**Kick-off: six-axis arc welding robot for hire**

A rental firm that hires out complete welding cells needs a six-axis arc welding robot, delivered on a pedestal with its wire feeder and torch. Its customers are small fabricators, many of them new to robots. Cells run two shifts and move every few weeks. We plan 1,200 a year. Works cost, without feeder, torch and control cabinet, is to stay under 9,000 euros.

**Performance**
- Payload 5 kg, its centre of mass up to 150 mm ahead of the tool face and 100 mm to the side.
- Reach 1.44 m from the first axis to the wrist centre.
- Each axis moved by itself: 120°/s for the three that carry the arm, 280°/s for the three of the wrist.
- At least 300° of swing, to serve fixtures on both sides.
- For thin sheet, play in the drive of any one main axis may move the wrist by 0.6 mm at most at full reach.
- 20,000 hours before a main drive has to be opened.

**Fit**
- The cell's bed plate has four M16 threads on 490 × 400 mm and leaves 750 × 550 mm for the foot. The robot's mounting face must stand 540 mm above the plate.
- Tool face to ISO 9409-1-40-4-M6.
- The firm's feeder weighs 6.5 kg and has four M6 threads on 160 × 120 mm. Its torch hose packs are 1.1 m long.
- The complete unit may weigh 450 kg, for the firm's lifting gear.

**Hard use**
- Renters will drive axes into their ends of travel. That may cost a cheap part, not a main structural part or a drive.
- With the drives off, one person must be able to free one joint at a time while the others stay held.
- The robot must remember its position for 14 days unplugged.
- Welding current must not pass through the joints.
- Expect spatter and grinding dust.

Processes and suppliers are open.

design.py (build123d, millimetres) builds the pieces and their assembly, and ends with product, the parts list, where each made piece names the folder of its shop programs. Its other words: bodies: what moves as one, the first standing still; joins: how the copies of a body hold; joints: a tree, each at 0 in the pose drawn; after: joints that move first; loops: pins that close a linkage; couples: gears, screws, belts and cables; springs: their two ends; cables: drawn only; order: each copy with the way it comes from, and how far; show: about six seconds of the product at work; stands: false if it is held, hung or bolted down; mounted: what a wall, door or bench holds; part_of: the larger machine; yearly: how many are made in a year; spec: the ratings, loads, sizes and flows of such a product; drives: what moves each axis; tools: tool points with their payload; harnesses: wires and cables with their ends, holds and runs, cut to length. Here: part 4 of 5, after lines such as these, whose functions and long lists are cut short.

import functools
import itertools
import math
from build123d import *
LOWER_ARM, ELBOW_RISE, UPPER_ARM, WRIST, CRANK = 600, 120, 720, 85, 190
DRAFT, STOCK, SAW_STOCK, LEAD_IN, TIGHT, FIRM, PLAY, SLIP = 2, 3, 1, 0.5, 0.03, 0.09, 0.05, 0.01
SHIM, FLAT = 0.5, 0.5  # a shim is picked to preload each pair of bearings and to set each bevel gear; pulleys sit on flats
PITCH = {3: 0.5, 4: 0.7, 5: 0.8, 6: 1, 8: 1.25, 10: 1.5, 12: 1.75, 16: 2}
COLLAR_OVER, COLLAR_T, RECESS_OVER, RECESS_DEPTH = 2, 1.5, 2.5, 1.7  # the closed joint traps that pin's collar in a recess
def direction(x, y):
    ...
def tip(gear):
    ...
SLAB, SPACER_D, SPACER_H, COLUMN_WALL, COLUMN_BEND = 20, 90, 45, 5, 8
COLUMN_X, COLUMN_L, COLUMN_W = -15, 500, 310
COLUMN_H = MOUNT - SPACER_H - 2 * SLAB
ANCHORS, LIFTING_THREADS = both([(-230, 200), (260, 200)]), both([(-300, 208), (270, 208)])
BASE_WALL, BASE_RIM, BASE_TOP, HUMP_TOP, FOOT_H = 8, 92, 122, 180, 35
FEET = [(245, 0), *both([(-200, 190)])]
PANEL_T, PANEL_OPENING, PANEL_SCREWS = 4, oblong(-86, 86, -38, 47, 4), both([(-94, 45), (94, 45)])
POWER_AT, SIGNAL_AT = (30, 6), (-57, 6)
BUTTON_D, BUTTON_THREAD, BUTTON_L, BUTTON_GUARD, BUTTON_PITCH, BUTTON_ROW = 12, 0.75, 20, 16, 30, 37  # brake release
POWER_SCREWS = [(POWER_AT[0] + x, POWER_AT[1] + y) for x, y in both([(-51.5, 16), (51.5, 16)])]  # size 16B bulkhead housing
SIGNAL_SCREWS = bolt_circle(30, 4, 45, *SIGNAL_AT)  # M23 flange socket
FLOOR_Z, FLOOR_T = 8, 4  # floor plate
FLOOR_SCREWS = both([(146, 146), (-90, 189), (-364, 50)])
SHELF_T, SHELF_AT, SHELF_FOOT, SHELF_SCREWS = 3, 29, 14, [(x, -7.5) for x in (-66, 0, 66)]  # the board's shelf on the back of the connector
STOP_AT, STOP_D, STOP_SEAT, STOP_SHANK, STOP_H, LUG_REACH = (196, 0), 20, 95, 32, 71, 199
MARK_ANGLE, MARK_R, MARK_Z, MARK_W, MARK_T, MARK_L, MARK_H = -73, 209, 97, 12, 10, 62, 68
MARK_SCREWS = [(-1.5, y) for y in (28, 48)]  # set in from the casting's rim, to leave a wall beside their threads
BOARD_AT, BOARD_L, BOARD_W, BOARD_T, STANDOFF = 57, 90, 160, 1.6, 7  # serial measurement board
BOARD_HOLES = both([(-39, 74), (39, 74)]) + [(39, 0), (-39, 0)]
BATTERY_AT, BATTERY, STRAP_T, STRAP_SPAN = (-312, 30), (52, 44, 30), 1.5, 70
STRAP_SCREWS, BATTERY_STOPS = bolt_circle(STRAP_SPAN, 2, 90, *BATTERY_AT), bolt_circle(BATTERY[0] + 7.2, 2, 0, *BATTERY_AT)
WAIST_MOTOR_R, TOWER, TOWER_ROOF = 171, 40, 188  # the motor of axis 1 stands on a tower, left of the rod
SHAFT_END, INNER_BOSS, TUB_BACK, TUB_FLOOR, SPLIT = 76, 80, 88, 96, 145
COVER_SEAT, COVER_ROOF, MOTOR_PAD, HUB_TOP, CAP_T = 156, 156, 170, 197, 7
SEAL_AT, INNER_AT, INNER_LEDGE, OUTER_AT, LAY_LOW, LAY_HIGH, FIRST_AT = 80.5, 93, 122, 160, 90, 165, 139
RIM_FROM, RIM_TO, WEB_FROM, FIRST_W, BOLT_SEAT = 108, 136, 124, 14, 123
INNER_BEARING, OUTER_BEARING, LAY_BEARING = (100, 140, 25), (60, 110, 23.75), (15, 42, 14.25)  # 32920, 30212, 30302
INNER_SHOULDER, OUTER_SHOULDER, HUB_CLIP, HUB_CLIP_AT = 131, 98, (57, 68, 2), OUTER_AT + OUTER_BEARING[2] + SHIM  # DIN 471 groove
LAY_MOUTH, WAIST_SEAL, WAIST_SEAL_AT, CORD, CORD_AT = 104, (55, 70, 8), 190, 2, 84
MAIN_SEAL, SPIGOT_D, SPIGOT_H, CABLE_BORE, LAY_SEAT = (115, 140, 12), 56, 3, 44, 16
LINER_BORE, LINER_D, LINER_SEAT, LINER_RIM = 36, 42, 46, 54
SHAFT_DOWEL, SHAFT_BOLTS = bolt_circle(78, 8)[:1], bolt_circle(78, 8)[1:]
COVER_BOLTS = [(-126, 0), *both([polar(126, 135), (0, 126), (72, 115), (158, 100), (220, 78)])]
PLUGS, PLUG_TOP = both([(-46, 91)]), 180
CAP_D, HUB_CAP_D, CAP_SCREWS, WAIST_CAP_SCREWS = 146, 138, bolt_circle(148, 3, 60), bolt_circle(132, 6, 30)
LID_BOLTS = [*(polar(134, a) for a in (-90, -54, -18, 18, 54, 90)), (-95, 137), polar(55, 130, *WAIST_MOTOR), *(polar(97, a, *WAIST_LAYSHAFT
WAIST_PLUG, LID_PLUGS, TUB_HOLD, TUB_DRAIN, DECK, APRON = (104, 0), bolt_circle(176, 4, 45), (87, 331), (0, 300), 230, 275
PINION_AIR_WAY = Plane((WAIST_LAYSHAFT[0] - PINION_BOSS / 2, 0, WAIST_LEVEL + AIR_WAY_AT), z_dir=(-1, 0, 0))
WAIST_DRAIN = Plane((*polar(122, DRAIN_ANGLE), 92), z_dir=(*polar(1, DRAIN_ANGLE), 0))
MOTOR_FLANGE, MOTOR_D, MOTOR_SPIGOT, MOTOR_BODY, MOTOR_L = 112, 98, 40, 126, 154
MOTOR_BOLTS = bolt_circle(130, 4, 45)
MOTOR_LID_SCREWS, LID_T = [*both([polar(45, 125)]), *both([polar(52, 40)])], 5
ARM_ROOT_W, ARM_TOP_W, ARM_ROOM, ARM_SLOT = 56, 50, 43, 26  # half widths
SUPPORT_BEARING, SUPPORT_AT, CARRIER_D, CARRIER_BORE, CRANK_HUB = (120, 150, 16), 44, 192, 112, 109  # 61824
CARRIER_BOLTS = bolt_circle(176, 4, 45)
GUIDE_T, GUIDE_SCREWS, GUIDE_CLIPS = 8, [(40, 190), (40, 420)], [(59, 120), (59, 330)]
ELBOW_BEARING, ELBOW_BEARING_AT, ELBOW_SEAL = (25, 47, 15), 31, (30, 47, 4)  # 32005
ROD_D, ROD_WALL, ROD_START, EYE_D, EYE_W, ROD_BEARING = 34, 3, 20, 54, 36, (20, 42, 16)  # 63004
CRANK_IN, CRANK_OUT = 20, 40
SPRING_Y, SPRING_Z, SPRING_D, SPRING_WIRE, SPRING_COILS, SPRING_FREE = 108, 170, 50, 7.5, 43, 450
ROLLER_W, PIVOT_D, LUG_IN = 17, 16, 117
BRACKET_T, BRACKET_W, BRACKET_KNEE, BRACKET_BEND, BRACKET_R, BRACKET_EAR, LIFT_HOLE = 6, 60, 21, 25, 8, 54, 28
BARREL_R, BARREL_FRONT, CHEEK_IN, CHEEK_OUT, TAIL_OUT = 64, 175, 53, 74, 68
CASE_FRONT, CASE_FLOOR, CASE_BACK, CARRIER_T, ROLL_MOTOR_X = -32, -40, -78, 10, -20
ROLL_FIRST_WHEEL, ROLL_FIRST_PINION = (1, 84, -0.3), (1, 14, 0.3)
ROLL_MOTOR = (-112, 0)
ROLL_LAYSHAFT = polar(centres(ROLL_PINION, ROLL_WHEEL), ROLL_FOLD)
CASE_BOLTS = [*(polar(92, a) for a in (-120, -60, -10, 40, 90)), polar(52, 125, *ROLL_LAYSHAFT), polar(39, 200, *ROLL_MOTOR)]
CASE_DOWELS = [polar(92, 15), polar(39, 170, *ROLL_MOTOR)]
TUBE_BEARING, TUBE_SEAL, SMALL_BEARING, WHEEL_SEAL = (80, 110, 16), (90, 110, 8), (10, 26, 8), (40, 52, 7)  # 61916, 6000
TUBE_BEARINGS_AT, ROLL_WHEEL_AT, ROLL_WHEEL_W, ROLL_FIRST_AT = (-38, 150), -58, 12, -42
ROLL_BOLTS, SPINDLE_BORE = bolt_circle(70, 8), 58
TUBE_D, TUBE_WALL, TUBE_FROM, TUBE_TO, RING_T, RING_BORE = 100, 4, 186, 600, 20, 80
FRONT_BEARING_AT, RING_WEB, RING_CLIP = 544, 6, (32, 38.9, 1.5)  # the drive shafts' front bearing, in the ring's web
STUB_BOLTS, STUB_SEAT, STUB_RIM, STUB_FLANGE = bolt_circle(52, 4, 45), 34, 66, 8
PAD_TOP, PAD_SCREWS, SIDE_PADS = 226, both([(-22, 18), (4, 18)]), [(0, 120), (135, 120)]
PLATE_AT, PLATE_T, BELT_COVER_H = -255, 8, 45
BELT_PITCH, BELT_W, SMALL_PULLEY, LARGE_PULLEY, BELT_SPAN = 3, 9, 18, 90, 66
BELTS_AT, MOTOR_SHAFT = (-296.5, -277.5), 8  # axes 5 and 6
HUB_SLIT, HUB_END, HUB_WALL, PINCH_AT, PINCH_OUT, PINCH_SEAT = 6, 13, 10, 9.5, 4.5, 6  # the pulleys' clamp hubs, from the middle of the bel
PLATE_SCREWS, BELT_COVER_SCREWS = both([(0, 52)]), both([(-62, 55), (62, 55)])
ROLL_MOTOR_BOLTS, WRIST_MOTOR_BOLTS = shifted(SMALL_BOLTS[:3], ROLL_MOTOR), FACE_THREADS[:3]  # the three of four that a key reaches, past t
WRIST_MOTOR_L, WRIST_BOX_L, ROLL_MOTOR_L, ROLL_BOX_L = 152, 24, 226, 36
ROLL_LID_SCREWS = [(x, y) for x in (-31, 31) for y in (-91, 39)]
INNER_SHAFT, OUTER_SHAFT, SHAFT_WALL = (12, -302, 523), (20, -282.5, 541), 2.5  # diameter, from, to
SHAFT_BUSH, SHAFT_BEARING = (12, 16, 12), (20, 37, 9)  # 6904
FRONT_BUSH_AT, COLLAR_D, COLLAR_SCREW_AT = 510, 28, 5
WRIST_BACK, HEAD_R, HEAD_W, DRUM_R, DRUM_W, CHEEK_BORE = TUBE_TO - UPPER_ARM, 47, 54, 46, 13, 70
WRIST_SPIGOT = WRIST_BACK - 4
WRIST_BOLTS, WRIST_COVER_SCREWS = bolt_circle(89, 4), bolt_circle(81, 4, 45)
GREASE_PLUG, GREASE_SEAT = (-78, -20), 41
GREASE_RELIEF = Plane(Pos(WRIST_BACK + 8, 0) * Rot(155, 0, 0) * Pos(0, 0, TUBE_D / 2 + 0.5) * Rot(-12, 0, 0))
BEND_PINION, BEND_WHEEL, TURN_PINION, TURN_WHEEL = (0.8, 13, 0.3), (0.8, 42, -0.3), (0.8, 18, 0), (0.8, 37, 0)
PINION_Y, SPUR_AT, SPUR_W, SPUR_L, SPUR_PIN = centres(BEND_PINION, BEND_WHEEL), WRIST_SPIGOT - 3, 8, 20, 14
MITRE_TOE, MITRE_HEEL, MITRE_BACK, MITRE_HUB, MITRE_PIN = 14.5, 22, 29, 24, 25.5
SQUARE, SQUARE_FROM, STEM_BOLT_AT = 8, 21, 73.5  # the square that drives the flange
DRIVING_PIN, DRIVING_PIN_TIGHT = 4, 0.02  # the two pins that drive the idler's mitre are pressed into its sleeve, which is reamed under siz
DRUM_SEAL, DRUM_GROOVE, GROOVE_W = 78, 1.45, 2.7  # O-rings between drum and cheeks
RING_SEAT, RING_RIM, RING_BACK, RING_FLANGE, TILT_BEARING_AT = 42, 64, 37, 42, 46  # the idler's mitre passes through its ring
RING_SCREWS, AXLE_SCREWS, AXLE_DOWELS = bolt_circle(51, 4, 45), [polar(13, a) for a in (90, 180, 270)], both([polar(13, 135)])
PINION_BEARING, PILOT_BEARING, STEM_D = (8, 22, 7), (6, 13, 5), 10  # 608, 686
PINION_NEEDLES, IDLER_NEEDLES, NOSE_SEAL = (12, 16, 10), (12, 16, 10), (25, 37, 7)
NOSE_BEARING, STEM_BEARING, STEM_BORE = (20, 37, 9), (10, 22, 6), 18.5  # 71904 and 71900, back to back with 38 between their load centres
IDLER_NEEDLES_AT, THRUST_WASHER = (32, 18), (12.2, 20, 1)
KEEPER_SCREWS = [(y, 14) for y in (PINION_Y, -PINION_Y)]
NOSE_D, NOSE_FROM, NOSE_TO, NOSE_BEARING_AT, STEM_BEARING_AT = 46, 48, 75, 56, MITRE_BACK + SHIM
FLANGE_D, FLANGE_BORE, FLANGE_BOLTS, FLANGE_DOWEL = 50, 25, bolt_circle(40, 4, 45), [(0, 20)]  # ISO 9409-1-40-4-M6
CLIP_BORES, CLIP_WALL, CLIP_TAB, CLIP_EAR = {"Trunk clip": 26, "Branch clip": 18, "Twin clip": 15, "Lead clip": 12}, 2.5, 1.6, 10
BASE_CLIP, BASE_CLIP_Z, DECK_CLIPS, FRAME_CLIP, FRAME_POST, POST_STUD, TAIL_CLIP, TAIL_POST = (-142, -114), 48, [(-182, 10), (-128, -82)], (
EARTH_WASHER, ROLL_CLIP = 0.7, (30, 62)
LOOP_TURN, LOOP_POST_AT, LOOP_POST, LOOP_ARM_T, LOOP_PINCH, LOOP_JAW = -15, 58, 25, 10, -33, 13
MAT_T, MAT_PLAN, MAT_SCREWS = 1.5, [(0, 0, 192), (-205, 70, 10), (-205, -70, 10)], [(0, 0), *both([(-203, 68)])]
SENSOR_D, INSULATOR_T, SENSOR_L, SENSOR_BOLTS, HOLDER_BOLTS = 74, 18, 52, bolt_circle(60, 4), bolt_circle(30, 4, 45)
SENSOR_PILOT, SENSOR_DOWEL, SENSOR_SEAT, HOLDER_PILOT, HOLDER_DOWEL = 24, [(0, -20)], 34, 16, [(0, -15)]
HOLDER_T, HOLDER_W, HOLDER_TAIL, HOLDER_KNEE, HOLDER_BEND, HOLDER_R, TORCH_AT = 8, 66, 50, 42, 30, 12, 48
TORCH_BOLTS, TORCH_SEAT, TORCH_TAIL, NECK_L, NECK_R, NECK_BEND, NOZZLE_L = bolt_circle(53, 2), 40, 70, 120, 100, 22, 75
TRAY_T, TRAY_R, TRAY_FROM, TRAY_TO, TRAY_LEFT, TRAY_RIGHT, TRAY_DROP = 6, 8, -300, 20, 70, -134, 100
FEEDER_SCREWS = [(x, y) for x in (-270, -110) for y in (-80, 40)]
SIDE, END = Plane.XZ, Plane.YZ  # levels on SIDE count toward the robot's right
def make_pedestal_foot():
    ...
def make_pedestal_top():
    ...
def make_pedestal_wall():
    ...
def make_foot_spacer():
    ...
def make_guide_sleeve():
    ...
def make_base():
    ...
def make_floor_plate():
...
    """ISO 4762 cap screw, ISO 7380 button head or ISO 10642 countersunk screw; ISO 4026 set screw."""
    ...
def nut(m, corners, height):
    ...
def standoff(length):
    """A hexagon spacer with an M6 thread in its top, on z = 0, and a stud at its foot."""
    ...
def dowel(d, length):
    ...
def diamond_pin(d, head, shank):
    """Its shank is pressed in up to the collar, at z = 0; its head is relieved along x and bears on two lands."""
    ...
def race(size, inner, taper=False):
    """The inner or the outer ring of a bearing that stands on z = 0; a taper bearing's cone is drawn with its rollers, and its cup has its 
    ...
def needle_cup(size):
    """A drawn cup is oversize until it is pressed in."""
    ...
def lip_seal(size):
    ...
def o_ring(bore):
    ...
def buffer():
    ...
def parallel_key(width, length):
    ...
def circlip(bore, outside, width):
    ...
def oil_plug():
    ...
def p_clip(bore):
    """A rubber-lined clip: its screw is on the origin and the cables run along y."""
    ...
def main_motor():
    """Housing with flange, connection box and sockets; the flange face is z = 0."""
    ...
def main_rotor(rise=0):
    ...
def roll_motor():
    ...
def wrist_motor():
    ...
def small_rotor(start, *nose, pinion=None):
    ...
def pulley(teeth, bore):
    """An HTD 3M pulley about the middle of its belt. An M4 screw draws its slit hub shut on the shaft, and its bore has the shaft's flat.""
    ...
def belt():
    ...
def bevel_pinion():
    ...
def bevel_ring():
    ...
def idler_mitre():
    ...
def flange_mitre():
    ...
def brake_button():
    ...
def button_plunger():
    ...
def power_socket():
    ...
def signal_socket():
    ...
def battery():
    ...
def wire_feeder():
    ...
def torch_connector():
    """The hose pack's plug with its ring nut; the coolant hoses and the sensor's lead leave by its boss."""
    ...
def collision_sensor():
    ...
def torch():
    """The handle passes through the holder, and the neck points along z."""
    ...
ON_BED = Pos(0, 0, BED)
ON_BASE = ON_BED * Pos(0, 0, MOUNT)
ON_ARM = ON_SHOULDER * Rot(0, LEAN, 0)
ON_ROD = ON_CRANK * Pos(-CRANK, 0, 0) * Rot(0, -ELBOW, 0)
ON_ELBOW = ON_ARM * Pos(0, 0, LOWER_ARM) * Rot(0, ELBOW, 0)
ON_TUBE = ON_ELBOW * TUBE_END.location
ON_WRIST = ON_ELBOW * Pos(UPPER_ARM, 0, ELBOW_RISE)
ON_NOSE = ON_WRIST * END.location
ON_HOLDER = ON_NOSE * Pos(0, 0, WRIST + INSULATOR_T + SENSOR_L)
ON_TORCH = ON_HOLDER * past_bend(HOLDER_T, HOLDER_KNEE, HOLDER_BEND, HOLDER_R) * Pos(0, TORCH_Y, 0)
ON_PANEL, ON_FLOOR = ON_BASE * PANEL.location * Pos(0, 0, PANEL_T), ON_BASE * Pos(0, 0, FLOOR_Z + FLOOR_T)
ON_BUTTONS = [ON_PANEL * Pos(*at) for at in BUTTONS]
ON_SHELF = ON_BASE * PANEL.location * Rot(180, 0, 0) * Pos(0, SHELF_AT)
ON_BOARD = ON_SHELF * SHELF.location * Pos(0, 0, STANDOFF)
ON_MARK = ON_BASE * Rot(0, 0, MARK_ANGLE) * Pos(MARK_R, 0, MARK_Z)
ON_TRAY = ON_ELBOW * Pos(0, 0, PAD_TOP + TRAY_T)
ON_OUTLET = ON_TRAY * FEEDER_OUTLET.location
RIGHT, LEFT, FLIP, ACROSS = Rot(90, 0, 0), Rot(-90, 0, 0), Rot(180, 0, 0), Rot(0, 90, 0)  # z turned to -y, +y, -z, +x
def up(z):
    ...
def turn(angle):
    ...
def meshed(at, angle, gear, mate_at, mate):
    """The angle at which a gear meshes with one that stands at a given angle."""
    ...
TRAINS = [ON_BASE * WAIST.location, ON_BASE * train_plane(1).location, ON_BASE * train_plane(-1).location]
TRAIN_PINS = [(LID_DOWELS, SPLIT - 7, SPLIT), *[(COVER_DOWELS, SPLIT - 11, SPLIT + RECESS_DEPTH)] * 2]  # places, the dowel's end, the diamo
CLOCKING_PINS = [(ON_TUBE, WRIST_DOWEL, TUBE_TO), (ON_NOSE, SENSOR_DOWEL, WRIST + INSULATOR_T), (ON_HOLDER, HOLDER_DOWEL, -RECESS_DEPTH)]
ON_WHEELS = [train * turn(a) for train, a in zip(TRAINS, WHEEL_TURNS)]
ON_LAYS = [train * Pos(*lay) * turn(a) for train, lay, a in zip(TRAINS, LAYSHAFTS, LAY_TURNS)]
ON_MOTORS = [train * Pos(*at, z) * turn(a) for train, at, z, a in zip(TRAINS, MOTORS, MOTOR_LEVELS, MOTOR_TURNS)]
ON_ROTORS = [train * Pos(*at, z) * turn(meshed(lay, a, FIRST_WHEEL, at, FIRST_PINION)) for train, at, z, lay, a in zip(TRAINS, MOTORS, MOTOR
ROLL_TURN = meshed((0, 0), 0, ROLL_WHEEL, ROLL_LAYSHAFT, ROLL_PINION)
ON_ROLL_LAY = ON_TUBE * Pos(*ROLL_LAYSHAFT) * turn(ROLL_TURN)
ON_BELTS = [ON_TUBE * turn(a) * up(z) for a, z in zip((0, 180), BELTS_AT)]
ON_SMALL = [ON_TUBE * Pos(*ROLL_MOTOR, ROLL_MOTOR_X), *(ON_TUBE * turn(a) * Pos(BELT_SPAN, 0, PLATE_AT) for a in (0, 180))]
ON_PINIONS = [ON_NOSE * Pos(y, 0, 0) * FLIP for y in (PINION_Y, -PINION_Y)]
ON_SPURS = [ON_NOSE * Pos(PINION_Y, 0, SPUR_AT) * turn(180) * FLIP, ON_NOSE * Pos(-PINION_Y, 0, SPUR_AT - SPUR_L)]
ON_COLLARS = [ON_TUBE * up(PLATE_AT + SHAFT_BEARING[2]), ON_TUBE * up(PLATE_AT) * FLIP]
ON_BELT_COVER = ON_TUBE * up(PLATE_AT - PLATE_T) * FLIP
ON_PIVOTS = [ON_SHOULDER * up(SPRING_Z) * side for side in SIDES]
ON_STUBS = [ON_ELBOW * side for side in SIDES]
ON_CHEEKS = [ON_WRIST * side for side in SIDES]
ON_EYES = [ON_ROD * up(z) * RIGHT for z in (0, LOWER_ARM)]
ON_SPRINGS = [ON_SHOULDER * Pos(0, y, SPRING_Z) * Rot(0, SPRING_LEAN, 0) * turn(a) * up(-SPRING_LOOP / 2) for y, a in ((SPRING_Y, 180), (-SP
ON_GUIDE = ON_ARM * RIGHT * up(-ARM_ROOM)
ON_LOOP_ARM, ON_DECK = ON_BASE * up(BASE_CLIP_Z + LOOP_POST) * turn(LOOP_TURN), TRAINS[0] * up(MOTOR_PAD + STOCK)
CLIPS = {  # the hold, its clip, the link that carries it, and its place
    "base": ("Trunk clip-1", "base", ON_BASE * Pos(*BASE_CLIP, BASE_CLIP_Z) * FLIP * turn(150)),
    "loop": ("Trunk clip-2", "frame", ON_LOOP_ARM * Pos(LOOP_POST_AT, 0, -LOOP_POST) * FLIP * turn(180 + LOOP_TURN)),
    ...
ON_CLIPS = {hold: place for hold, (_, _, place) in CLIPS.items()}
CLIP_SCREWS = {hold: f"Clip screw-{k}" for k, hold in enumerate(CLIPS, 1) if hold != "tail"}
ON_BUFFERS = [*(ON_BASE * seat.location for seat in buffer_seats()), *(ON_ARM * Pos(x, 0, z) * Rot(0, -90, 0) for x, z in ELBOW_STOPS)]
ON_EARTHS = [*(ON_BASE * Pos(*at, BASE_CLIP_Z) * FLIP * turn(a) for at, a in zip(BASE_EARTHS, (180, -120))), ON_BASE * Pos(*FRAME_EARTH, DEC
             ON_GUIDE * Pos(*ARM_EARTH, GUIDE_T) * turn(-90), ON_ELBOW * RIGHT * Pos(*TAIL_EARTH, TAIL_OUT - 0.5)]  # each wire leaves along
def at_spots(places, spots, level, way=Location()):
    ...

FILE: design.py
def second_pin(spots, level):
    """The place of a diamond pin, with its relief toward the round dowel or the pilot."""
    (x0, y0), (x1, y1) = spots
    return Pos(x1, y1, level) * turn(direction(x0 - x1, y0 - y1))


# Screws: standard, thread, length and places
# All go in with a locking and sealing compound; the gearboxes' joint faces, caps and motor flanges take a liquid gasket
CAP, BUTTON, SUNK, GRUB = "ISO4762", "ISO7380", "ISO10642", "ISO4026"
PIN_ENDS = [ON_EYES[0] * up(CRANK_OUT - 2), ON_EYES[1] * up(TAIL_OUT - 1), *(stub * up(SPRING_Y + ROLLER_W / 2 + 0.2) for stub in ON_STUBS)]
SCREWS = {
    "Base bolt": (CAP, 16, 110, at_spots([ON_BASE], FEET, FOOT_H + 3)),
    "Anchor bolt": (CAP, 16, 45, at_spots([ON_BED], ANCHORS, SLAB + 3)),
    "Floor screw": (CAP, 5, 12, at_spots([ON_BASE], FLOOR_SCREWS, FLOOR_Z, FLIP)),
    "Shelf screw": (BUTTON, 4, 6, at_spots([ON_SHELF], SHELF_SCREWS, SHELF_T)),
    "Earth screw": (CAP, 6, 8, [earth * up(EARTH_WASHER) for earth in ON_EARTHS]),
    "Panel screw": (CAP, 5, 12, at_spots([ON_PANEL], PANEL_SCREWS, 0)),
    "Power socket screw": (CAP, 4, 8, at_spots([ON_PANEL], POWER_SCREWS, 4)),
    "Signal socket screw": (CAP, 3, 6, at_spots([ON_PANEL], SIGNAL_SCREWS, 3)),
    "Board screw": (CAP, 3, 12, at_spots([ON_BOARD], BOARD_HOLES, BOARD_T)),
    "Strap screw": (BUTTON, 4, 6, at_spots([ON_FLOOR], STRAP_SCREWS, STRAP_T)),
    "Battery stop screw": (CAP, 4, 5, at_spots([ON_FLOOR], BATTERY_STOPS, 0)),
    "Mark screw": (CAP, 5, 16, at_spots([ON_MARK], MARK_SCREWS, MARK_T)),
    "Clip screw": (BUTTON, 6, 8, [ON_CLIPS[hold] * up(CLIP_TAB) for hold in CLIP_SCREWS]),
    "Loop arm screw": (CAP, 5, 25, [ON_LOOP_ARM * Pos(LOOP_PINCH, LOOP_JAW, LOOP_ARM_T / 2) * LEFT]),
    "Mat screw": (BUTTON, 4, 6, at_spots([ON_FLOOR], MAT_SCREWS, MAT_T)),
    "Tail clip screw": (BUTTON, 6, 40, at_spots([ON_ELBOW * RIGHT], [TAIL_CLIP], -TAIL_OUT, FLIP)),
    "Shaft bolt": (CAP, 10, 70, at_spots(ON_WHEELS, SHAFT_BOLTS, BOLT_SEAT)),
    "Lid bolt": (CAP, 8, 25, at_spots(TRAINS[:1], LID_BOLTS, SPLIT - 12, FLIP)),
    "Lid plug": (GRUB, 8, 8, at_spots(TRAINS[:1], LID_PLUGS, INNER_BOSS, FLIP)),
    "Drain plug": (GRUB, 8, 10, [TRAINS[0] * WAIST_DRAIN.location]),
    "Air way plug": (GRUB, 10, 10, [ON_BASE * PINION_AIR_WAY.location * up(-1)]),
    "Tub plug": (GRUB, 6, 8, at_spots([ON_BASE * RIGHT], tub_holes(), TUB_BACK, FLIP) + at_spots([ON_BASE * RIGHT], tub_holes(), -TUB_BACK)),
    "Cover bolt": (CAP, 8, 25, at_spots(TRAINS[1:], COVER_BOLTS, COVER_SEAT)),
    "Cap screw": (CAP, 6, 16, at_spots(TRAINS[:1], WAIST_CAP_SCREWS, HUB_TOP + CAP_T - 3) + at_spots(TRAINS[1:], CAP_SCREWS, HUB_TOP + CAP_T - 3)),
    "Motor bolt": (CAP, 8, 25, at_spots(ON_MOTORS, MOTOR_BOLTS, 13)),
    "Motor lid screw": (CAP, 4, 12, at_spots(ON_MOTORS, MOTOR_LID_SCREWS, MOTOR_L + LID_T - 1)),
    "Carrier bolt": (CAP, 8, 30, at_spots(TRAINS[2:], CARRIER_BOLTS, TUB_FLOOR - 1)),
    "Guide screw": (BUTTON, 6, 16, at_spots([ON_ARM * RIGHT], GUIDE_SCREWS, -ARM_TOP_W - 1.6, FLIP)),
    "Arm plug": (GRUB, 8, 8, at_spots([ON_ARM * RIGHT], GUIDE_SCREWS, ARM_TOP_W + 2)),
    "Pin screw": (CAP, 8, 16, [end * up(2) for end in PIN_ENDS]),
    "Pivot screw": (CAP, 8, 20, [pivot * up(SPLIT + BRACKET_T) for pivot in ON_PIVOTS]),
    "Stub screw": (SUNK, 5, 20, at_spots(ON_STUBS, STUB_BOLTS, CHEEK_OUT + STUB_FLANGE)),
    "Roll wheel screw": (CAP, 5, 20, at_spots([ON_TUBE], ROLL_BOLTS, ROLL_WHEEL_AT - ROLL_WHEEL_W, FLIP)),
    "Roll motor screw": (CAP, 5, 20, at_spots([ON_TUBE], ROLL_MOTOR_BOLTS, ROLL_MOTOR_X + 12)),
    "Case screw": (CAP, 5, 20, at_spots([ON_TUBE], CASE_BOLTS, CASE_BACK - CARRIER_T, FLIP)),
    "Box lid screw": (BUTTON, 4, 12, at_spots(ON_SMALL[:1], ROLL_LID_SCREWS, ROLL_MOTOR_L + 4)),
    "Plate bolt": (CAP, 8, 25, at_spots([ON_TUBE], PLATE_SCREWS, PLATE_AT - PLATE_T, FLIP)),
    "Wrist motor screw": (BUTTON, 5, 16, at_spots(ON_SMALL[1:], WRIST_MOTOR_BOLTS, -PLATE_T, FLIP)),
    "Pulley screw": (CAP, 4, 16, [place * Pos(x - bore / 2 - PINCH_OUT, PINCH_SEAT, PINCH_AT) * LEFT for place, shaft in zip(ON_BELTS, (INNER_SHAFT, OUTER_SHAFT)) for x, bore in ((0, shaft[0]), (BELT_SPAN, MOTOR_SHAFT))]),
    "Collar screw": (GRUB, 4, 4, [collar * Pos(COLLAR_D / 2, 0, COLLAR_SCREW_AT) * ACROSS for collar in ON_COLLARS]),
    "Belt cover screw": (CAP, 5, 45, at_spots([ON_BELT_COVER], BELT_COVER_SCREWS, BELT_COVER_H - 7)),
    "Wrist bolt": (CAP, 5, 22, at_spots([ON_NOSE], WRIST_BOLTS, WRIST_BACK + 14)),
    "Keeper screw": (BUTTON, 4, 6, at_spots([ON_NOSE], KEEPER_SCREWS, WRIST_SPIGOT, FLIP)),
    "Axle screw": (CAP, 5, 25, at_spots(ON_CHEEKS[:1], AXLE_SCREWS, DRUM_W + 16)),
    "Ring screw": (SUNK, 4, 10, at_spots(ON_CHEEKS, RING_SCREWS, RING_FLANGE)),
    "Wrist cover screw": (SUNK, 3, 12, at_spots(ON_CHEEKS, WRIST_COVER_SCREWS, HEAD_W + 6)),
    "Grease screw": (BUTTON, 6, 5, [cheek * up(HEAD_W + 5) for cheek in ON_CHEEKS]),
    "Grease plug": (GRUB, 6, 8, at_spots(ON_CHEEKS[1:], [GREASE_PLUG], GREASE_SEAT) + [ON_WRIST * GREASE_RELIEF.location * up(-2)]),
    "Stem bolt": (CAP, 5, 60, [ON_NOSE * up(STEM_BOLT_AT)]),
    "Flange screw": (CAP, 6, 14, at_spots([ON_NOSE], FLANGE_BOLTS, WRIST + 6.6)),
    "Sensor screw": (CAP, 5, 45, at_spots([ON_NOSE], SENSOR_BOLTS, WRIST + INSULATOR_T + SENSOR_SEAT)),
    "Holder screw": (CAP, 6, 20, at_spots([ON_HOLDER], HOLDER_BOLTS, HOLDER_T)),
    "Torch screw": (CAP, 5, 12, at_spots([ON_TORCH], TORCH_BOLTS, HOLDER_T + 6)),
    "Tray bolt": (CAP, 8, 20, at_spots([ON_TRAY], PAD_SCREWS, 0)),
    "Feeder screw": (CAP, 6, 16, at_spots([ON_TRAY], FEEDER_SCREWS, -TRAY_T, FLIP)),
}


def copies(piece, places):
    return [piece.moved(place) for place in places]


def screws(name):
    return copies(screw(*SCREWS[name][:3]), SCREWS[name][3])


def clips(name):
    return copies(p_clip(CLIP_BORES[name]), [place for copy, _, place in CLIPS.values() if copy.startswith(name)])


# Bearings: designation, sizes, taper rollers or balls, and places
BEARINGS = {
    "Inner bearing": ("taper roller bearing 32920", INNER_BEARING, True, [train * up(INNER_AT + INNER_BEARING[2]) * FLIP for train in TRAINS]),
    "Outer bearing": ("taper roller bearing 30212", OUTER_BEARING, True, [train * up(OUTER_AT) for train in TRAINS]),
    "Pinion bearing": ("ISO 355 taper roller bearing 2FB", LAY_BEARING, True, [lay * end for lay in ON_LAYS for end in (up(LAY_LOW), up(LAY_HIGH + LAY_BEARING[2]) * FLIP)]),
    "Support bearing": ("ball bearing 61824-2RS", SUPPORT_BEARING, False, [TRAINS[2] * up(SUPPORT_AT)]),
    "Elbow bearing": ("ISO 355 taper roller bearing 4CC", ELBOW_BEARING, True, [stub * up(ELBOW_BEARING_AT) for stub in ON_STUBS]),
    "Rod bearing": ("ball bearing 63004-2RS", ROD_BEARING, False, [eye * up(-ROD_BEARING[2] / 2) for eye in ON_EYES]),
    "Tube bearing": ("ball bearing 61916-2RS", TUBE_BEARING, False, [ON_TUBE * up(z) for z in TUBE_BEARINGS_AT]),
    "Small bearing": ("ball bearing 6000-2RS", SMALL_BEARING, False, [ON_ROLL_LAY * up(CASE_FLOOR), ON_ROLL_LAY * up(CASE_BACK) * FLIP, *(cheek * up(TILT_BEARING_AT) for cheek in ON_CHEEKS)]),
    "Shaft bearing": ("ball bearing 6904-2RS", SHAFT_BEARING, False, [ON_TUBE * up(PLATE_AT), ON_TUBE * up(FRONT_BEARING_AT)]),
    "Nose bearing": ("angular contact ball bearing 71904 AC", NOSE_BEARING, False, [ON_NOSE * up(NOSE_BEARING_AT)]),
    "Stem bearing": ("angular contact ball bearing 71900 AC", STEM_BEARING, False, [ON_NOSE * up(STEM_BEARING_AT)]),
    "Bevel bearing": ("ball bearing 608-2RS C3", PINION_BEARING, False, [pinion * up(-WRIST_SPIGOT) * FLIP for pinion in ON_PINIONS]),
    "Pilot bearing": ("ball bearing 686-2RS", PILOT_BEARING, False, [ON_NOSE * up(WRIST_SPIGOT)]),
}


def races(name, inner):
    _, size, taper, places = BEARINGS[name]
    return copies(race(size, inner, taper), places)


if __name__ == "__main__":
    assembly = Compound(children=[
        ON_BED * make_pedestal_foot(),  # Pedestal foot-1
        *copies(make_pedestal_wall(), [ON_BED * Pos(COLUMN_X, 0, SLAB) * turn(a) * Pos(COLUMN_L / 2, 0, 0) * Rot(0, -90, 0) for a in (0, 180)]),  # Pedestal wall
        ON_BED * up(SLAB + COLUMN_H) * make_pedestal_top(),  # Pedestal top-1
        *copies(make_foot_spacer(), at_spots([ON_BASE], FEET, -SPACER_H)),  # Foot spacer
        *copies(make_guide_sleeve(), at_spots([ON_BASE], FEET[1:], -SPACER_H)),  # Guide sleeve
        *copies(ring(17, 30, 3), at_spots([ON_BASE], FEET, FOOT_H) + at_spots([ON_BED], ANCHORS, SLAB)),  # Washer
        ON_BASE * make_base(),  # Base-1
        ON_FLOOR * up(-FLOOR_T) * make_floor_plate(),  # Floor plate-1
        ON_SHELF * make_board_shelf(),  # Board shelf-1
        ON_PANEL * up(-PANEL_T) * make_connector_plate(),  # Connector plate-1
        ON_PANEL * Pos(*POWER_AT) * power_socket(),  # Power socket-1
        ON_PANEL * Pos(*SIGNAL_AT) * signal_socket(),  # Signal socket-1
        *copies(brake_button(), ON_BUTTONS),  # Brake button
        *copies(button_plunger(), ON_BUTTONS),  # Button plunger
        *copies(nut(BUTTON_D, 16.2, 3), [button * up(-PANEL_T) * FLIP for button in ON_BUTTONS]),  # Button nut
        ON_BOARD * make_measurement_board(),  # Measurement board-1
        *copies(ring(3.2, 6, STANDOFF), at_spots([ON_BOARD], BOARD_HOLES, -STANDOFF)),  # Board spacer
        ON_FLOOR * Pos(*BATTERY_AT) * battery(),  # Battery-1
        ON_FLOOR * Pos(*BATTERY_AT) * Pos(0, -STRAP_SPAN / 2) * make_battery_strap(),  # Battery strap-1
        ON_BASE * Pos(*STOP_AT, STOP_SEAT) * make_stop_pin(),  # Stop pin-1
        ON_MARK * END.location * up(-MARK_W / 2) * make_zero_mark(),  # Zero mark-1
        *clips("Trunk clip"),  # Trunk clip
        *clips("Branch clip"),  # Branch clip
        *clips("Twin clip"),  # Twin clip
        *clips("Lead clip"),  # Lead clip
        ON_LOOP_ARM * make_loop_arm(),  # Loop arm-1
        ON_CLIPS["loop"] * standoff(LOOP_POST),  # Loop post-1
        ON_FLOOR * make_glide_mat(),  # Glide mat-1
        *copies(standoff(FRAME_POST), [ON_CLIPS[hold] for hold in ("left", "right", "shoulder")]),  # Frame post
        ON_CLIPS["tail"] * FLIP * ring(6.4, 14, TAIL_POST),  # Tail post-1
        ON_CLIPS["tail"] * up(CLIP_TAB) * nut(6, 11.5, 5.2),  # Clip nut-1
        *copies(ring(6.4, 11, EARTH_WASHER), ON_EARTHS),  # Earth washer
        ON_BASE * make_frame(),  # Frame-1
        TRAINS[0] * make_waist_lid(),  # Waist lid-1
        TRAINS[1] * make_gear_cover(),  # Gear cover-1
        TRAINS[2] * make_right_gear_cover(),  # Right gear cover-1
        TRAINS[0] * make_waist_cap(),  # Waist cap-1
        TRAINS[0] * up(WAIST_SEAL_AT + WAIST_SEAL[2]) * FLIP * lip_seal(WAIST_SEAL),  # Waist seal-1
        TRAINS[0] * make_cable_liner(),  # Cable liner-1
        TRAINS[0] * up(HUB_TOP + CAP_T) * FLIP * ring(CLIP_BORES["Trunk clip"], LINER_BORE + 0.4, 8, 0.5),  # Trunk grommet-1
        *copies(make_hub_cap(), [train * up(HUB_TOP) for train in TRAINS[1:]]),  # Hub cap
        *copies(ring(60.2, 75, SHIM), [train * up(HUB_CLIP_AT - SHIM) for train in TRAINS]),  # Hub shim
        *copies(circlip(*HUB_CLIP), [train * up(HUB_CLIP_AT) for train in TRAINS]),  # Hub circlip
        *copies(make_seal_ring(), TRAINS),  # Seal ring
        *copies(o_ring(INNER_BEARING[0]), [train * up(CORD_AT) for train in TRAINS]),  # Shaft O-ring
        *copies(ring(15.1, 21, SHIM), [lay * up(LAY_HIGH - SHIM) for lay in ON_LAYS]),  # Pinion shim
        *copies(make_output_wheel(), ON_WHEELS),  # Output wheel
        *copies(make_pinion_shaft(), ON_LAYS),  # Pinion shaft
        *copies(make_intermediate_wheel(), ON_LAYS),  # Intermediate wheel
        *copies(parallel_key(5, 20), [lay * Pos(LAY_SEAT / 2 - 3, 0, FIRST_AT + 3) for lay in ON_LAYS]),  # Key
        *copies(lip_seal(MAIN_SEAL), [train * up(SEAL_AT) for train in TRAINS]),  # Output seal
        *copies(dowel(8, 18), at_spots(ON_WHEELS, SHAFT_DOWEL, SHAFT_END - 10)),  # Shaft dowel
        *copies(dowel(8, 28), [train * Pos(*spots[0], level) for train, (spots, level, _) in zip(TRAINS, TRAIN_PINS)]),  # Cover dowel
        *copies(diamond_pin(8, 8, 16), [train * second_pin(spots, seat) * FLIP for train, (spots, _, seat) in zip(TRAINS, TRAIN_PINS)]),  # Cover diamond pin
        *copies(oil_plug(), [ON_BASE * Pos(*WAIST_PLUG, DECK - 1), *(train * Pos(*at, PLUG_TOP - 2) for train, at in zip(TRAINS[1:], PLUGS))]),  # Oil plug
        *copies(main_motor(), ON_MOTORS),  # Main motor
        *copies(ring(48, 88, 66, 18), ON_MOTORS),  # Main stator
        *copies(ring(27, 88, 28, 90), ON_MOTORS),  # Main brake
        *copies(ring(30, 56, 20, 130), ON_MOTORS),  # Main resolver
        ON_ROTORS[0] * main_rotor(TOWER),  # Waist rotor-1
        *copies(main_rotor(), ON_ROTORS[1:]),  # Main rotor
        *copies(make_motor_lid(), [motor * up(MOTOR_L) for motor in ON_MOTORS]),  # Motor lid
        *copies(buffer(), ON_BUFFERS),  # Buffer
        ON_ARM * make_lower_arm(),  # Lower arm-1
        ON_GUIDE * make_cable_guide(),  # Cable guide-1
        *copies(ring(6.4, 12, 1.6), at_spots([ON_ARM * RIGHT], GUIDE_SCREWS, -ARM_TOP_W, FLIP)),  # Guide washer
        TRAINS[2] * make_bearing_carrier(),  # Bearing carrier-1
        ON_WHEELS[2] * make_crank(),  # Crank-1
        ON_ROD * make_rod_tube(),  # Rod tube-1
        *copies(make_rod_eye(), ON_EYES),  # Rod eye
        *copies(circlip(37, 44.4, 1.75), [eye * up(ROD_BEARING[2] / 2) for eye in ON_EYES]),  # Circlip
        *copies(make_rod_spacer(), [*ON_EYES, ON_EYES[1] * FLIP]),  # Rod spacer
        ON_EYES[0] * make_crank_pin(),  # Crank pin-1
        ON_EYES[1] * make_tail_pin(),  # Tail pin-1
        *copies(ring(8.4, 24, 2), PIN_ENDS),  # Pin washer
        *copies(make_stub_shaft(), ON_STUBS),  # Stub shaft
        *copies(make_elbow_shim(), [stub * up(CHEEK_OUT) for stub in ON_STUBS]),  # Elbow shim
        *copies(lip_seal(ELBOW_SEAL), [stub * up(ARM_TOP_W + 0.5) * FLIP for stub in ON_STUBS]),  # Elbow seal
        *copies(make_spring_pivot(), ON_PIVOTS),  # Spring pivot
        *copies(make_spring_roller(), [place * up(SPRING_Y) for place in ON_PIVOTS] + [place * up(SPRING_Y) * FLIP for place in ON_STUBS]),  # Spring roller
        *copies(make_balance_spring(), ON_SPRINGS),  # Balance spring
        *copies(make_spring_bracket(), [pivot * up(SPLIT) * turn(a) for pivot, a in zip(ON_PIVOTS, (180, 0))]),  # Spring bracket
        ON_ELBOW * make_elbow_housing(),  # Elbow housing-1
        ON_TUBE * make_drive_carrier(),  # Drive carrier-1
        ON_TUBE * Pos(*CASE_DOWELS[0], CASE_BACK - 8) * dowel(5, 16),  # Case dowel-1
        ON_TUBE * second_pin(CASE_DOWELS, CASE_BACK - RECESS_DEPTH) * diamond_pin(5, 8, 8),  # Case diamond pin-1
        ON_TUBE * up(PLATE_AT - PLATE_T) * make_motor_plate(),  # Motor plate-1
        ON_BELT_COVER * make_belt_cover(),  # Belt cover-1
        ON_SMALL[0] * roll_motor(),  # Roll motor-1
        ON_SMALL[0] * up(ROLL_MOTOR_L) * make_box_lid(),  # Box lid-1
        ON_SMALL[0] * turn(meshed(ROLL_LAYSHAFT, ROLL_TURN, ROLL_FIRST_WHEEL, ROLL_MOTOR, ROLL_FIRST_PINION)) * small_rotor(-37, (tip(ROLL_FIRST_PINION), -26), pinion=ROLL_FIRST_PINION),  # Roll rotor-1
        *copies(wrist_motor(), ON_SMALL[1:]),  # Wrist motor
        *copies(small_rotor(-47, (MOTOR_SHAFT, -4)), ON_SMALL[1:]),  # Wrist rotor
        *copies(ring(30, 58, 62, 17), ON_SMALL),  # Small stator
        *copies(ring(18, 58, 26, 86), ON_SMALL),  # Small brake
        *copies(ring(20, 38, 20, 122), ON_SMALL),  # Small resolver
        ON_BELTS[0] * pulley(LARGE_PULLEY, INNER_SHAFT[0]),  # Bend pulley-1
        ON_BELTS[1] * pulley(LARGE_PULLEY, OUTER_SHAFT[0]),  # Turn pulley-1
        *copies(pulley(SMALL_PULLEY, MOTOR_SHAFT), [place * Pos(BELT_SPAN, 0) for place in ON_BELTS]),  # Motor pulley
        *copies(belt(), ON_BELTS),  # Belt
        ON_TUBE * make_tube_spindle(),  # Tube spindle-1
        ON_TUBE * make_arm_tube(),  # Arm tube-1

        ON_ELBOW * Pos(228, 0, ELBOW_RISE + TUBE_D / 2) * make_tube_pad(),  # Tube pad-1
        ON_TUBE * make_tube_ring(),  # Tube ring-1
        ON_TUBE * up(BARREL_FRONT - 0.5) * FLIP * lip_seal(TUBE_SEAL),  # Tube seal-1
        ON_TUBE * make_wheel_spacer(),  # Wheel spacer-1
        ON_TUBE * up(ROLL_WHEEL_AT) * ring(80.2, 100, SHIM),  # Tube shim-1
        ON_TUBE * up(FRONT_BEARING_AT + SHAFT_BEARING[2]) * circlip(*RING_CLIP),  # Ring circlip-1
        ON_TUBE * make_roll_wheel(),  # Roll wheel-1
        ON_TUBE * up(CASE_BACK - WHEEL_SEAL[2] - 1) * lip_seal(WHEEL_SEAL),  # Wheel seal-1
        ON_ROLL_LAY * make_roll_pinion(),  # Roll pinion-1
        ON_ROLL_LAY * make_roll_intermediate_wheel(),  # Roll intermediate wheel-1
        ON_ROLL_LAY * Pos(4.2, 0, ROLL_WHEEL_AT + 5) * parallel_key(3, 10),  # Roll key-1
        ON_TUBE * make_inner_shaft(),  # Inner shaft-1
        ON_TUBE * turn(180) * make_outer_shaft(),  # Outer shaft-1
        *copies(ring(SHAFT_BUSH[0] + 0.08, SHAFT_BUSH[1] + TIGHT, SHAFT_BUSH[2]), [ON_TUBE * up(z) for z in (OUTER_SHAFT[1], FRONT_BUSH_AT)]),  # Shaft bush
        *copies(make_shaft_collar(), ON_COLLARS),  # Shaft collar
        ON_TUBE * make_bend_pinion(),  # Bend pinion-1
        ON_TUBE * make_turn_pinion(),  # Turn pinion-1
        ON_WRIST * make_wrist_fork(),  # Wrist fork-1
        ON_SPURS[0] * turn(-180 / BEND_WHEEL[1]) * make_bend_wheel(),  # Bend wheel-1
        ON_SPURS[1] * turn(-180 / TURN_WHEEL[1]) * make_turn_wheel(),  # Turn wheel-1
        *copies(ring(1.8, 3, 14), [spur * Pos(-7, 0, SPUR_PIN) * ACROSS for spur in ON_SPURS]),  # Spur pin
        *copies(bevel_pinion(), [pinion * turn(a) for pinion, a in zip(ON_PINIONS, (0, 180))]),  # Bevel pinion
        *copies(needle_cup(PINION_NEEDLES), [pinion * up(50) for pinion in ON_PINIONS]),  # Pinion needles
        *copies(bevel_ring(), ON_CHEEKS),  # Bevel ring
        ON_WRIST * make_tilt_housing(),  # Tilt housing-1
        ON_CHEEKS[0] * make_tilt_axle(),  # Tilt axle-1
        *copies(dowel(5, 30), at_spots(ON_CHEEKS[:1], AXLE_DOWELS, 5)),  # Axle dowel
        ON_CHEEKS[1] * make_idler_sleeve(),  # Idler sleeve-1
        *copies(needle_cup(IDLER_NEEDLES), [ON_CHEEKS[1] * up(z) for z in IDLER_NEEDLES_AT]),  # Idler needles
        *copies(ring(10.1, 16, SHIM), [cheek * up(TILT_BEARING_AT - SHIM) for cheek in ON_CHEEKS] + [ON_NOSE * up(MITRE_BACK)]),  # Bevel shim
        ON_CHEEKS[1] * up(TILT_BEARING_AT - 2 * SHIM) * ring(12.1, 18, SHIM),  # Idler shim-1
        ON_CHEEKS[1] * up(TILT_BEARING_AT - 2 * SHIM) * FLIP * ring(*THRUST_WASHER),  # Thrust washer-1
        *copies(o_ring(DRUM_SEAL - CORD), [cheek * up(DRUM_W - DRUM_GROOVE + CORD / 2 - 0.1) for cheek in ON_CHEEKS]),  # Drum O-ring
        ON_CHEEKS[1] * idler_mitre(),  # Idler mitre-1
        *copies(dowel(DRIVING_PIN, 12), [ON_CHEEKS[1] * turn(a) * Pos(8.7, 0, MITRE_PIN) * ACROSS for a in (0, 180)]),  # Driving pin
        ON_NOSE * flange_mitre(),  # Flange mitre-1
        *copies(make_wrist_cover(), ON_CHEEKS),  # Wrist cover
        ON_NOSE * up(NOSE_TO - 1) * FLIP * lip_seal(NOSE_SEAL),  # Nose seal-1
        ON_NOSE * make_stem_sleeve(),  # Stem sleeve-1
        ON_NOSE * make_tool_flange(),  # Tool flange-1
        *copies(dowel(6, 12), at_spots([ON_NOSE], FLANGE_DOWEL, WRIST - 6)),  # Flange dowel
        *copies(diamond_pin(4, 5, 5), [on * second_pin([(0, 0), *spot], seat) for on, spot, seat in CLOCKING_PINS]),  # Clocking diamond pin
        ON_NOSE * up(WRIST) * make_insulator(),  # Insulator-1
        *copies(ring(6.4, 12, 1.6), at_spots([ON_NOSE], FLANGE_BOLTS, WRIST + 5)),  # Flange washer
        ON_NOSE * up(WRIST + INSULATOR_T) * collision_sensor(),  # Collision sensor-1
        ON_HOLDER * make_torch_holder(),  # Torch holder-1
        ON_TORCH * torch(),  # Torch-1
        ON_TRAY * FLIP * make_feeder_tray(),  # Feeder tray-1
        ON_TRAY * wire_feeder(),  # Wire feeder-1
        ON_OUTLET * torch_connector(),  # Torch connector-1
        *races("Inner bearing", True),  # Inner bearing inner
        *races("Inner bearing", False),  # Inner bearing outer
        *races("Outer bearing", True),  # Outer bearing inner
        *races("Outer bearing", False),  # Outer bearing outer
        *races("Pinion bearing", True),  # Pinion bearing inner
        *races("Pinion bearing", False),  # Pinion bearing outer
        *races("Support bearing", True),  # Support bearing inner
        *races("Support bearing", False),  # Support bearing outer
        *races("Elbow bearing", True),  # Elbow bearing inner
        *races("Elbow bearing", False),  # Elbow bearing outer
        *races("Rod bearing", True),  # Rod bearing inner
        *races("Rod bearing", False),  # Rod bearing outer
        *races("Tube bearing", True),  # Tube bearing inner
        *races("Tube bearing", False),  # Tube bearing outer
        *races("Small bearing", True),  # Small bearing inner
        *races("Small bearing", False),  # Small bearing outer
        *races("Shaft bearing", True),  # Shaft bearing inner
        *races("Shaft bearing", False),  # Shaft bearing outer
        *races("Nose bearing", True),  # Nose bearing inner
        *races("Nose bearing", False),  # Nose bearing outer
        *races("Stem bearing", True),  # Stem bearing inner
        *races("Stem bearing", False),  # Stem bearing outer
        *races("Bevel bearing", True),  # Bevel bearing inner
        *races("Bevel bearing", False),  # Bevel bearing outer
        *races("Pilot bearing", True),  # Pilot bearing inner
        *races("Pilot bearing", False),  # Pilot bearing outer
        *screws("Base bolt"),  # Base bolt
        *screws("Anchor bolt"),  # Anchor bolt
        *screws("Floor screw"),  # Floor screw
        *screws("Shelf screw"),  # Shelf screw
        *screws("Earth screw"),  # Earth screw
        *screws("Panel screw"),  # Panel screw
        *screws("Power socket screw"),  # Power socket screw
        *screws("Signal socket screw"),  # Signal socket screw
        *screws("Board screw"),  # Board screw
        *screws("Strap screw"),  # Strap screw
        *screws("Battery stop screw"),  # Battery stop screw
        *screws("Mark screw"),  # Mark screw
        *screws("Clip screw"),  # Clip screw
        *screws("Loop arm screw"),  # Loop arm screw
        *screws("Mat screw"),  # Mat screw
        *screws("Tail clip screw"),  # Tail clip screw
        *screws("Shaft bolt"),  # Shaft bolt
        *screws("Lid bolt"),  # Lid bolt
        *screws("Lid plug"),  # Lid plug
        *screws("Drain plug"),  # Drain plug
        *screws("Air way plug"),  # Air way plug
        *screws("Tub plug"),  # Tub plug
        *screws("Cover bolt"),  # Cover bolt
        *screws("Cap screw"),  # Cap screw
        *screws("Motor bolt"),  # Motor bolt
        *screws("Motor lid screw"),  # Motor lid screw
        *screws("Carrier bolt"),  # Carrier bolt
        *screws("Guide screw"),  # Guide screw
        *screws("Arm plug"),  # Arm plug
        *screws("Pin screw"),  # Pin screw
        *screws("Pivot screw"),  # Pivot screw
        *screws("Stub screw"),  # Stub screw
        *screws("Roll wheel screw"),  # Roll wheel screw
        *screws("Roll motor screw"),  # Roll motor screw
        *screws("Case screw"),  # Case screw
        *screws("Box lid screw"),  # Box lid screw
        *screws("Plate bolt"),  # Plate bolt
        *screws("Wrist motor screw"),  # Wrist motor screw
        *screws("Pulley screw"),  # Pulley screw
        *screws("Belt cover screw"),  # Belt cover screw
        *screws("Wrist bolt"),  # Wrist bolt
        *screws("Keeper screw"),  # Keeper screw
        *screws("Collar screw"),  # Collar screw
        *screws("Axle screw"),  # Axle screw
        *screws("Ring screw"),  # Ring screw
        *screws("Wrist cover screw"),  # Wrist cover screw
        *screws("Grease screw"),  # Grease screw
        *screws("Grease plug"),  # Grease plug
        *screws("Stem bolt"),  # Stem bolt
        *screws("Flange screw"),  # Flange screw
        *screws("Sensor screw"),  # Sensor screw
        *screws("Holder screw"),  # Holder screw
        *screws("Torch screw"),  # Torch screw
        *screws("Tray bolt"),  # Tray bolt
        *screws("Feeder screw"),  # Feeder screw
    ])


def each(name, *numbers):
    """Copies by their numbers; all of a kind of screw, or the only copy, if none is given."""
    return [f"{name}-{k}" for k in numbers or range(1, len(SCREWS[name][3]) + 1 if name in SCREWS else 2)]


def named(*names):
    return [copy for name in names for copy in ([name] if name[-1].isdigit() else each(name))]


def share(name, k, count):
    """The k-th set of count copies."""
    return each(name, *range(k * count + 1, (k + 1) * count + 1))


def pair(name, k=1):
    return [f"{name} inner-{k}", f"{name} outer-{k}"]


def point(place, x=0, y=0, z=0):
    return [round(v, 3) for v in (place * Pos(x, y, z)).position]


def heading(place, x=0, y=0, z=1):
    return [round(v, 6) for v in (place * Pos(x, y, z)).position - place.position]


def put(place, travel, *items):
    """One step for each item, along the z of a place; against it if travel is negative."""
    return [{"put": [item] if item[0] == "@" else named(item) if isinstance(item, str) else item, "from": heading(place, z=math.copysign(1, travel)), "travel": abs(travel)} for item in items]


def led(place, item, *moves):
    return [{"put": [item] if item[0] == "@" else named(item) if isinstance(item, str) else item, "path": [heading(place, *move) for move in moves]}]


def group(name, first, *rest):
    return [{"group": name, "steps": [{"put": named(first)}, *(step for run in rest for step in run)]}]


def hinge(name, on, moves, place, limits=None):
    return {"name": name, "type": "hinge", "on": on, "moves": moves, "at": point(place), "axis": heading(place), **({"range": limits} if limits else {})}


def main_unit(k):
    return [f"Main {part}-{k}" for part in ("motor", "stator", "brake", "resolver")]


def output_unit(k):
    return [f"{name}-{k}" for name in ("Output wheel", "Shaft dowel", "Seal ring", "Shaft O-ring", "Hub shim", "Hub circlip")] + share("Shaft bolt", k - 1, 7)


def small_unit(k):
    return [("Roll motor-1", "Wrist motor-1", "Wrist motor-2")[k - 1], *(f"Small {part}-{k}" for part in ("stator", "brake", "resolver"))]


ORANGE, GREY = "#f0560e paint", "#565b5e paint"
MADE = {
    ("mild steel S235", GREY): "Pedestal foot, Pedestal wall, Pedestal top",
    ("mild steel S235", "blackened steel"): "Foot spacer",
    ("mild steel S235", ORANGE): "Connector plate, Spring bracket, Feeder tray, Tube pad",
    ("mild steel S235", "zinc steel"): "Floor plate, Board shelf, Battery strap, Zero mark, Cable guide",
    ("structural steel S355", ORANGE): "Stop pin, Waist cap, Rod tube, Rod eye, Tube spindle, Arm tube, Tube ring",
    ("structural steel S355", "steel"): "Inner shaft, Outer shaft, Shaft collar, Wheel spacer, Guide sleeve",
    ("steel DC01", "steel"): "Elbow shim",
    ("cast iron", ORANGE): "Base, Waist lid, Gear cover, Right gear cover",
    ("ductile iron", ORANGE): "Frame, Crank, Bearing carrier",
    ("cast steel", ORANGE): "Tilt housing",
    ("aluminium A356", ORANGE): "Lower arm, Elbow housing, Drive carrier, Belt cover, Motor lid, Hub cap, Wrist fork",
    ("aluminium 6061-T6", ORANGE): "Wrist cover, Motor plate, Box lid",
    ("aluminium 6061-T6", "aluminium"): "Cable liner, Loop arm",
    ("acetal (POM)", "black plastic"): "Glide mat",
    ("aluminium 5052-H32", "aluminium"): "Torch holder",
    ("case-hardening steel 16MnCr5", "steel"): "Output wheel, Pinion shaft, Intermediate wheel, Roll wheel, Roll pinion, Roll intermediate wheel, Bend pinion, Turn pinion, Bend wheel, Turn wheel, Tilt axle, Seal ring",
    ("alloy steel 42CrMo4", ORANGE): "Stub shaft",
    ("alloy steel 42CrMo4", "blackened steel"): "Crank pin, Tail pin, Rod spacer, Spring pivot",
    ("alloy steel 42CrMo4", "steel"): "Idler sleeve, Stem sleeve, Tool flange",
    ("phosphor bronze", "bronze"): "Spring roller",
    ("spring steel", ORANGE): "Balance spring",
    ("phenolic laminate", "#b59a68 plastic"): "Insulator",
    ("FR4", "green plastic"): "Measurement board",
}
MAIN_SERVO = "AC servo motor 0.95 kW, 3 N m, 3000 rpm, 230 V 3.2 A, with 24 V brake and its varistor, resolver and pinion"
SMALL_SERVO = "AC servo motor 0.25 kW, 0.6 N m, 4000 rpm, 230 V 1.1 A, with 24 V brake and its varistor, and resolver"
PUSH_BUTTON = "guarded 12 mm panel push button, momentary, one changeover contact (break before make), 24 V DC 2 A inductive, with 2.8 solder tabs"
BOUGHT = {  # as sold, material, finish, grams
    "Main motor": (MAIN_SERVO, "aluminium", ORANGE, 1550), "Main stator": (MAIN_SERVO, "steel", "copper", 2000), "Main brake": (MAIN_SERVO, "steel", "blackened steel", 900),
    "Main resolver": (MAIN_SERVO, "steel", "steel", 200), "Main rotor": (MAIN_SERVO, "steel", "steel", 1150), "Waist rotor": (MAIN_SERVO, "steel", "steel", 1250),
    "Roll motor": (SMALL_SERVO, "aluminium", ORANGE, 1150), "Wrist motor": (SMALL_SERVO, "aluminium", ORANGE, 800), "Small stator": (SMALL_SERVO, "steel", "copper", 800),
    "Small brake": (SMALL_SERVO, "steel", "blackened steel", 350), "Small resolver": (SMALL_SERVO, "steel", "steel", 100),
    "Roll rotor": (SMALL_SERVO, "steel", "steel", 450), "Wrist rotor": (SMALL_SERVO, "steel", "steel", 440),
    "Power socket": ("heavy-duty bulkhead socket, size 16B, 72 poles and earth, 10 A 250 V", "aluminium", "grey paint", 240),
    "Signal socket": ("M23 flange socket, 12 poles", "brass", "nickel", 50),
    "Brake button": (PUSH_BUTTON, "plastic", "black plastic", 5), "Button plunger": (PUSH_BUTTON, "plastic", "black plastic", 1), "Button nut": ("panel nut M12 x 0.75", "brass", "nickel", 1.5),
    "Battery": ("NiCd battery pack 7.2 V 0.7 Ah with leads and a resettable 0.5 A fuse", "plastic", "blue plastic", 150),
    "Board spacer": ("spacer sleeve 3.2 x 6 x 7", "PA6", "white plastic", 0.2),
    "Frame post": (f"hexagon standoff M6 x {FRAME_POST}, male and female", "steel", "zinc steel", 30), "Loop post": (f"hexagon standoff M6 x {LOOP_POST}, male and female", "steel", "zinc steel", 17),
    "Tail post": ("spacer sleeve 6.4 x 14 x 14", "aluminium", "aluminium", 5),
    **{name: (f"rubber-lined P-clip {bore} x 15", "steel", "black rubber", grams) for (name, bore), grams in zip(CLIP_BORES.items(), (19, 14, 12, 10))},
    "Key": ("parallel key DIN 6885 A 5 x 5 x 20", "steel C45", "steel", 4), "Roll key": ("parallel key DIN 6885 A 3 x 3 x 10", "steel C45", "steel", 0.7),
    "Output seal": ("rotary shaft seal 115 x 140 x 12, NBR", "rubber NBR", "black rubber", 80), "Tube seal": ("rotary shaft seal 90 x 110 x 8, NBR", "rubber NBR", "black rubber", 38),
    "Wheel seal": ("rotary shaft seal 40 x 52 x 7, NBR", "rubber NBR", "black rubber", 12), "Nose seal": ("rotary shaft seal 25 x 37 x 7, NBR", "rubber NBR", "black rubber", 8),
    "Waist seal": ("rotary shaft seal 55 x 70 x 8, NBR", "rubber NBR", "black rubber", 22), "Elbow seal": ("rotary shaft seal 30 x 47 x 4, NBR", "rubber NBR", "black rubber", 7),
    "Trunk grommet": ("split rubber cable grommet 26 x 36 x 8", "rubber", "black rubber", 5),
    "Oil plug": ("screw plug DIN 908 M16 x 1.5 with sealing ring", "steel", ORANGE, 24),
    "Buffer": ("polyurethane rubber buffer 25 x 20, 90 Shore A, with M6 x 10 stud", "rubber", "black rubber", 18),
    "Circlip": ("internal circlip DIN 472 42 x 1.75", "spring steel", "blackened steel", 6), "Ring circlip": ("internal circlip DIN 472 37 x 1.5", "spring steel", "blackened steel", 4),
    "Hub circlip": ("external circlip DIN 471 60 x 2", "spring steel", "blackened steel", 13),
    **{f"{name} shim": (f"shim ring DIN 988 {size} x {SHIM}", "steel", "steel", grams) for name, size, grams in
       (("Hub", "60 x 75", 6), ("Pinion", "15 x 21", 0.7), ("Tube", "80 x 100", 11), ("Bevel", "10 x 16", 0.5), ("Idler", "12 x 18", 0.6))},
    "Pin washer": ("large washer ISO 7093 M8", "steel", "zinc steel", 6),
    "Earth washer": ("serrated lock washer DIN 6798 A 6.4", "spring steel", "zinc steel", 0.3),
    "Bend pulley": ("timing pulley HTD 3M, 90 teeth, 9 mm belt, clamp hub, bore 12 with flat", "aluminium", "aluminium", 150),
    "Turn pulley": ("timing pulley HTD 3M, 90 teeth, 9 mm belt, clamp hub, bore 20 with flat", "aluminium", "aluminium", 148),
    "Motor pulley": ("timing pulley HTD 3M, 18 teeth, 9 mm belt, clamp hub, bore 8 with flat", "aluminium", "aluminium", 15),
    "Belt": ("timing belt HTD 3M, 9 wide, endless, 312 long, 104 teeth", "rubber", "black rubber", 7),
    "Shaft bush": ("sintered bronze bush 12 x 16 x 12", "sintered bronze", "bronze", 5),
    "Bevel pinion": ("bevel pinion shaft, module 1, 13 teeth, hardened and lapped", "steel", "steel", 95),
    "Bevel ring": ("bevel ring gear, module 1, 65 teeth, hardened and lapped", "steel", "steel", 140),
    "Idler mitre": ("mitre gear, module 2, 19 teeth, hardened and lapped, bore 16 N6", "steel", "steel", 45),
    "Flange mitre": ("mitre gear, module 2, 19 teeth, hardened and lapped, with 8 square socket", "steel", "steel", 64),
    "Pinion needles": ("needle bearing HK1210", "bearing steel 100Cr6", "steel", 5), "Idler needles": ("needle bearing HK1210", "bearing steel 100Cr6", "steel", 5),
    "Cover diamond pin": ("diamond locating pin with collar, shank 8 n6 x 16, head 7.97 x 8, hardened and ground", "steel", ORANGE, 9),
    "Clocking diamond pin": ("diamond locating pin with collar, shank 4 n6 x 5, head 3.97 x 5, hardened and ground", "steel", "steel", 1),
    "Case diamond pin": ("diamond locating pin with collar, shank 5 n6 x 8, head 4.97 x 8, hardened and ground", "steel", "steel", 2),
    "Spur pin": ("spring pin ISO 8752 3 x 14", "spring steel", "blackened steel", 0.5),
    "Thrust washer": ("bronze thrust washer 12 x 20 x 1", "sintered bronze", "bronze", 1.2),
    "Wire feeder": ("wire feed unit 42 V with central torch connector", "plastic", "black plastic", 6500),
    "Collision sensor": ("torch collision sensor, 74 across", "aluminium", "aluminium", 600),
    "Torch": ("MIG robot torch 350 A with 22 degree neck", "brass", "nickel", 1100),
    "Torch connector": ("Euro central connector of the torch's 1.1 m hose pack", "plastic", "#c0281e plastic", 250),
}


def threads(spots, d, start, end, male=False, pitch=None):
    return [{"male": male, "d": d, "pitch": pitch or PITCH[d], "from": [x, y, start], "to": [x, y, end]} for x, y in spots]


def hub_thread(bore):
    x = -bore / 2 - PINCH_OUT
    return [{"male": False, "d": 4, "pitch": PITCH[4], "from": [x, -0.5, PINCH_AT], "to": [x, -round(math.sqrt((bore / 2 + HUB_WALL) ** 2 - x**2), 1), PINCH_AT]}]
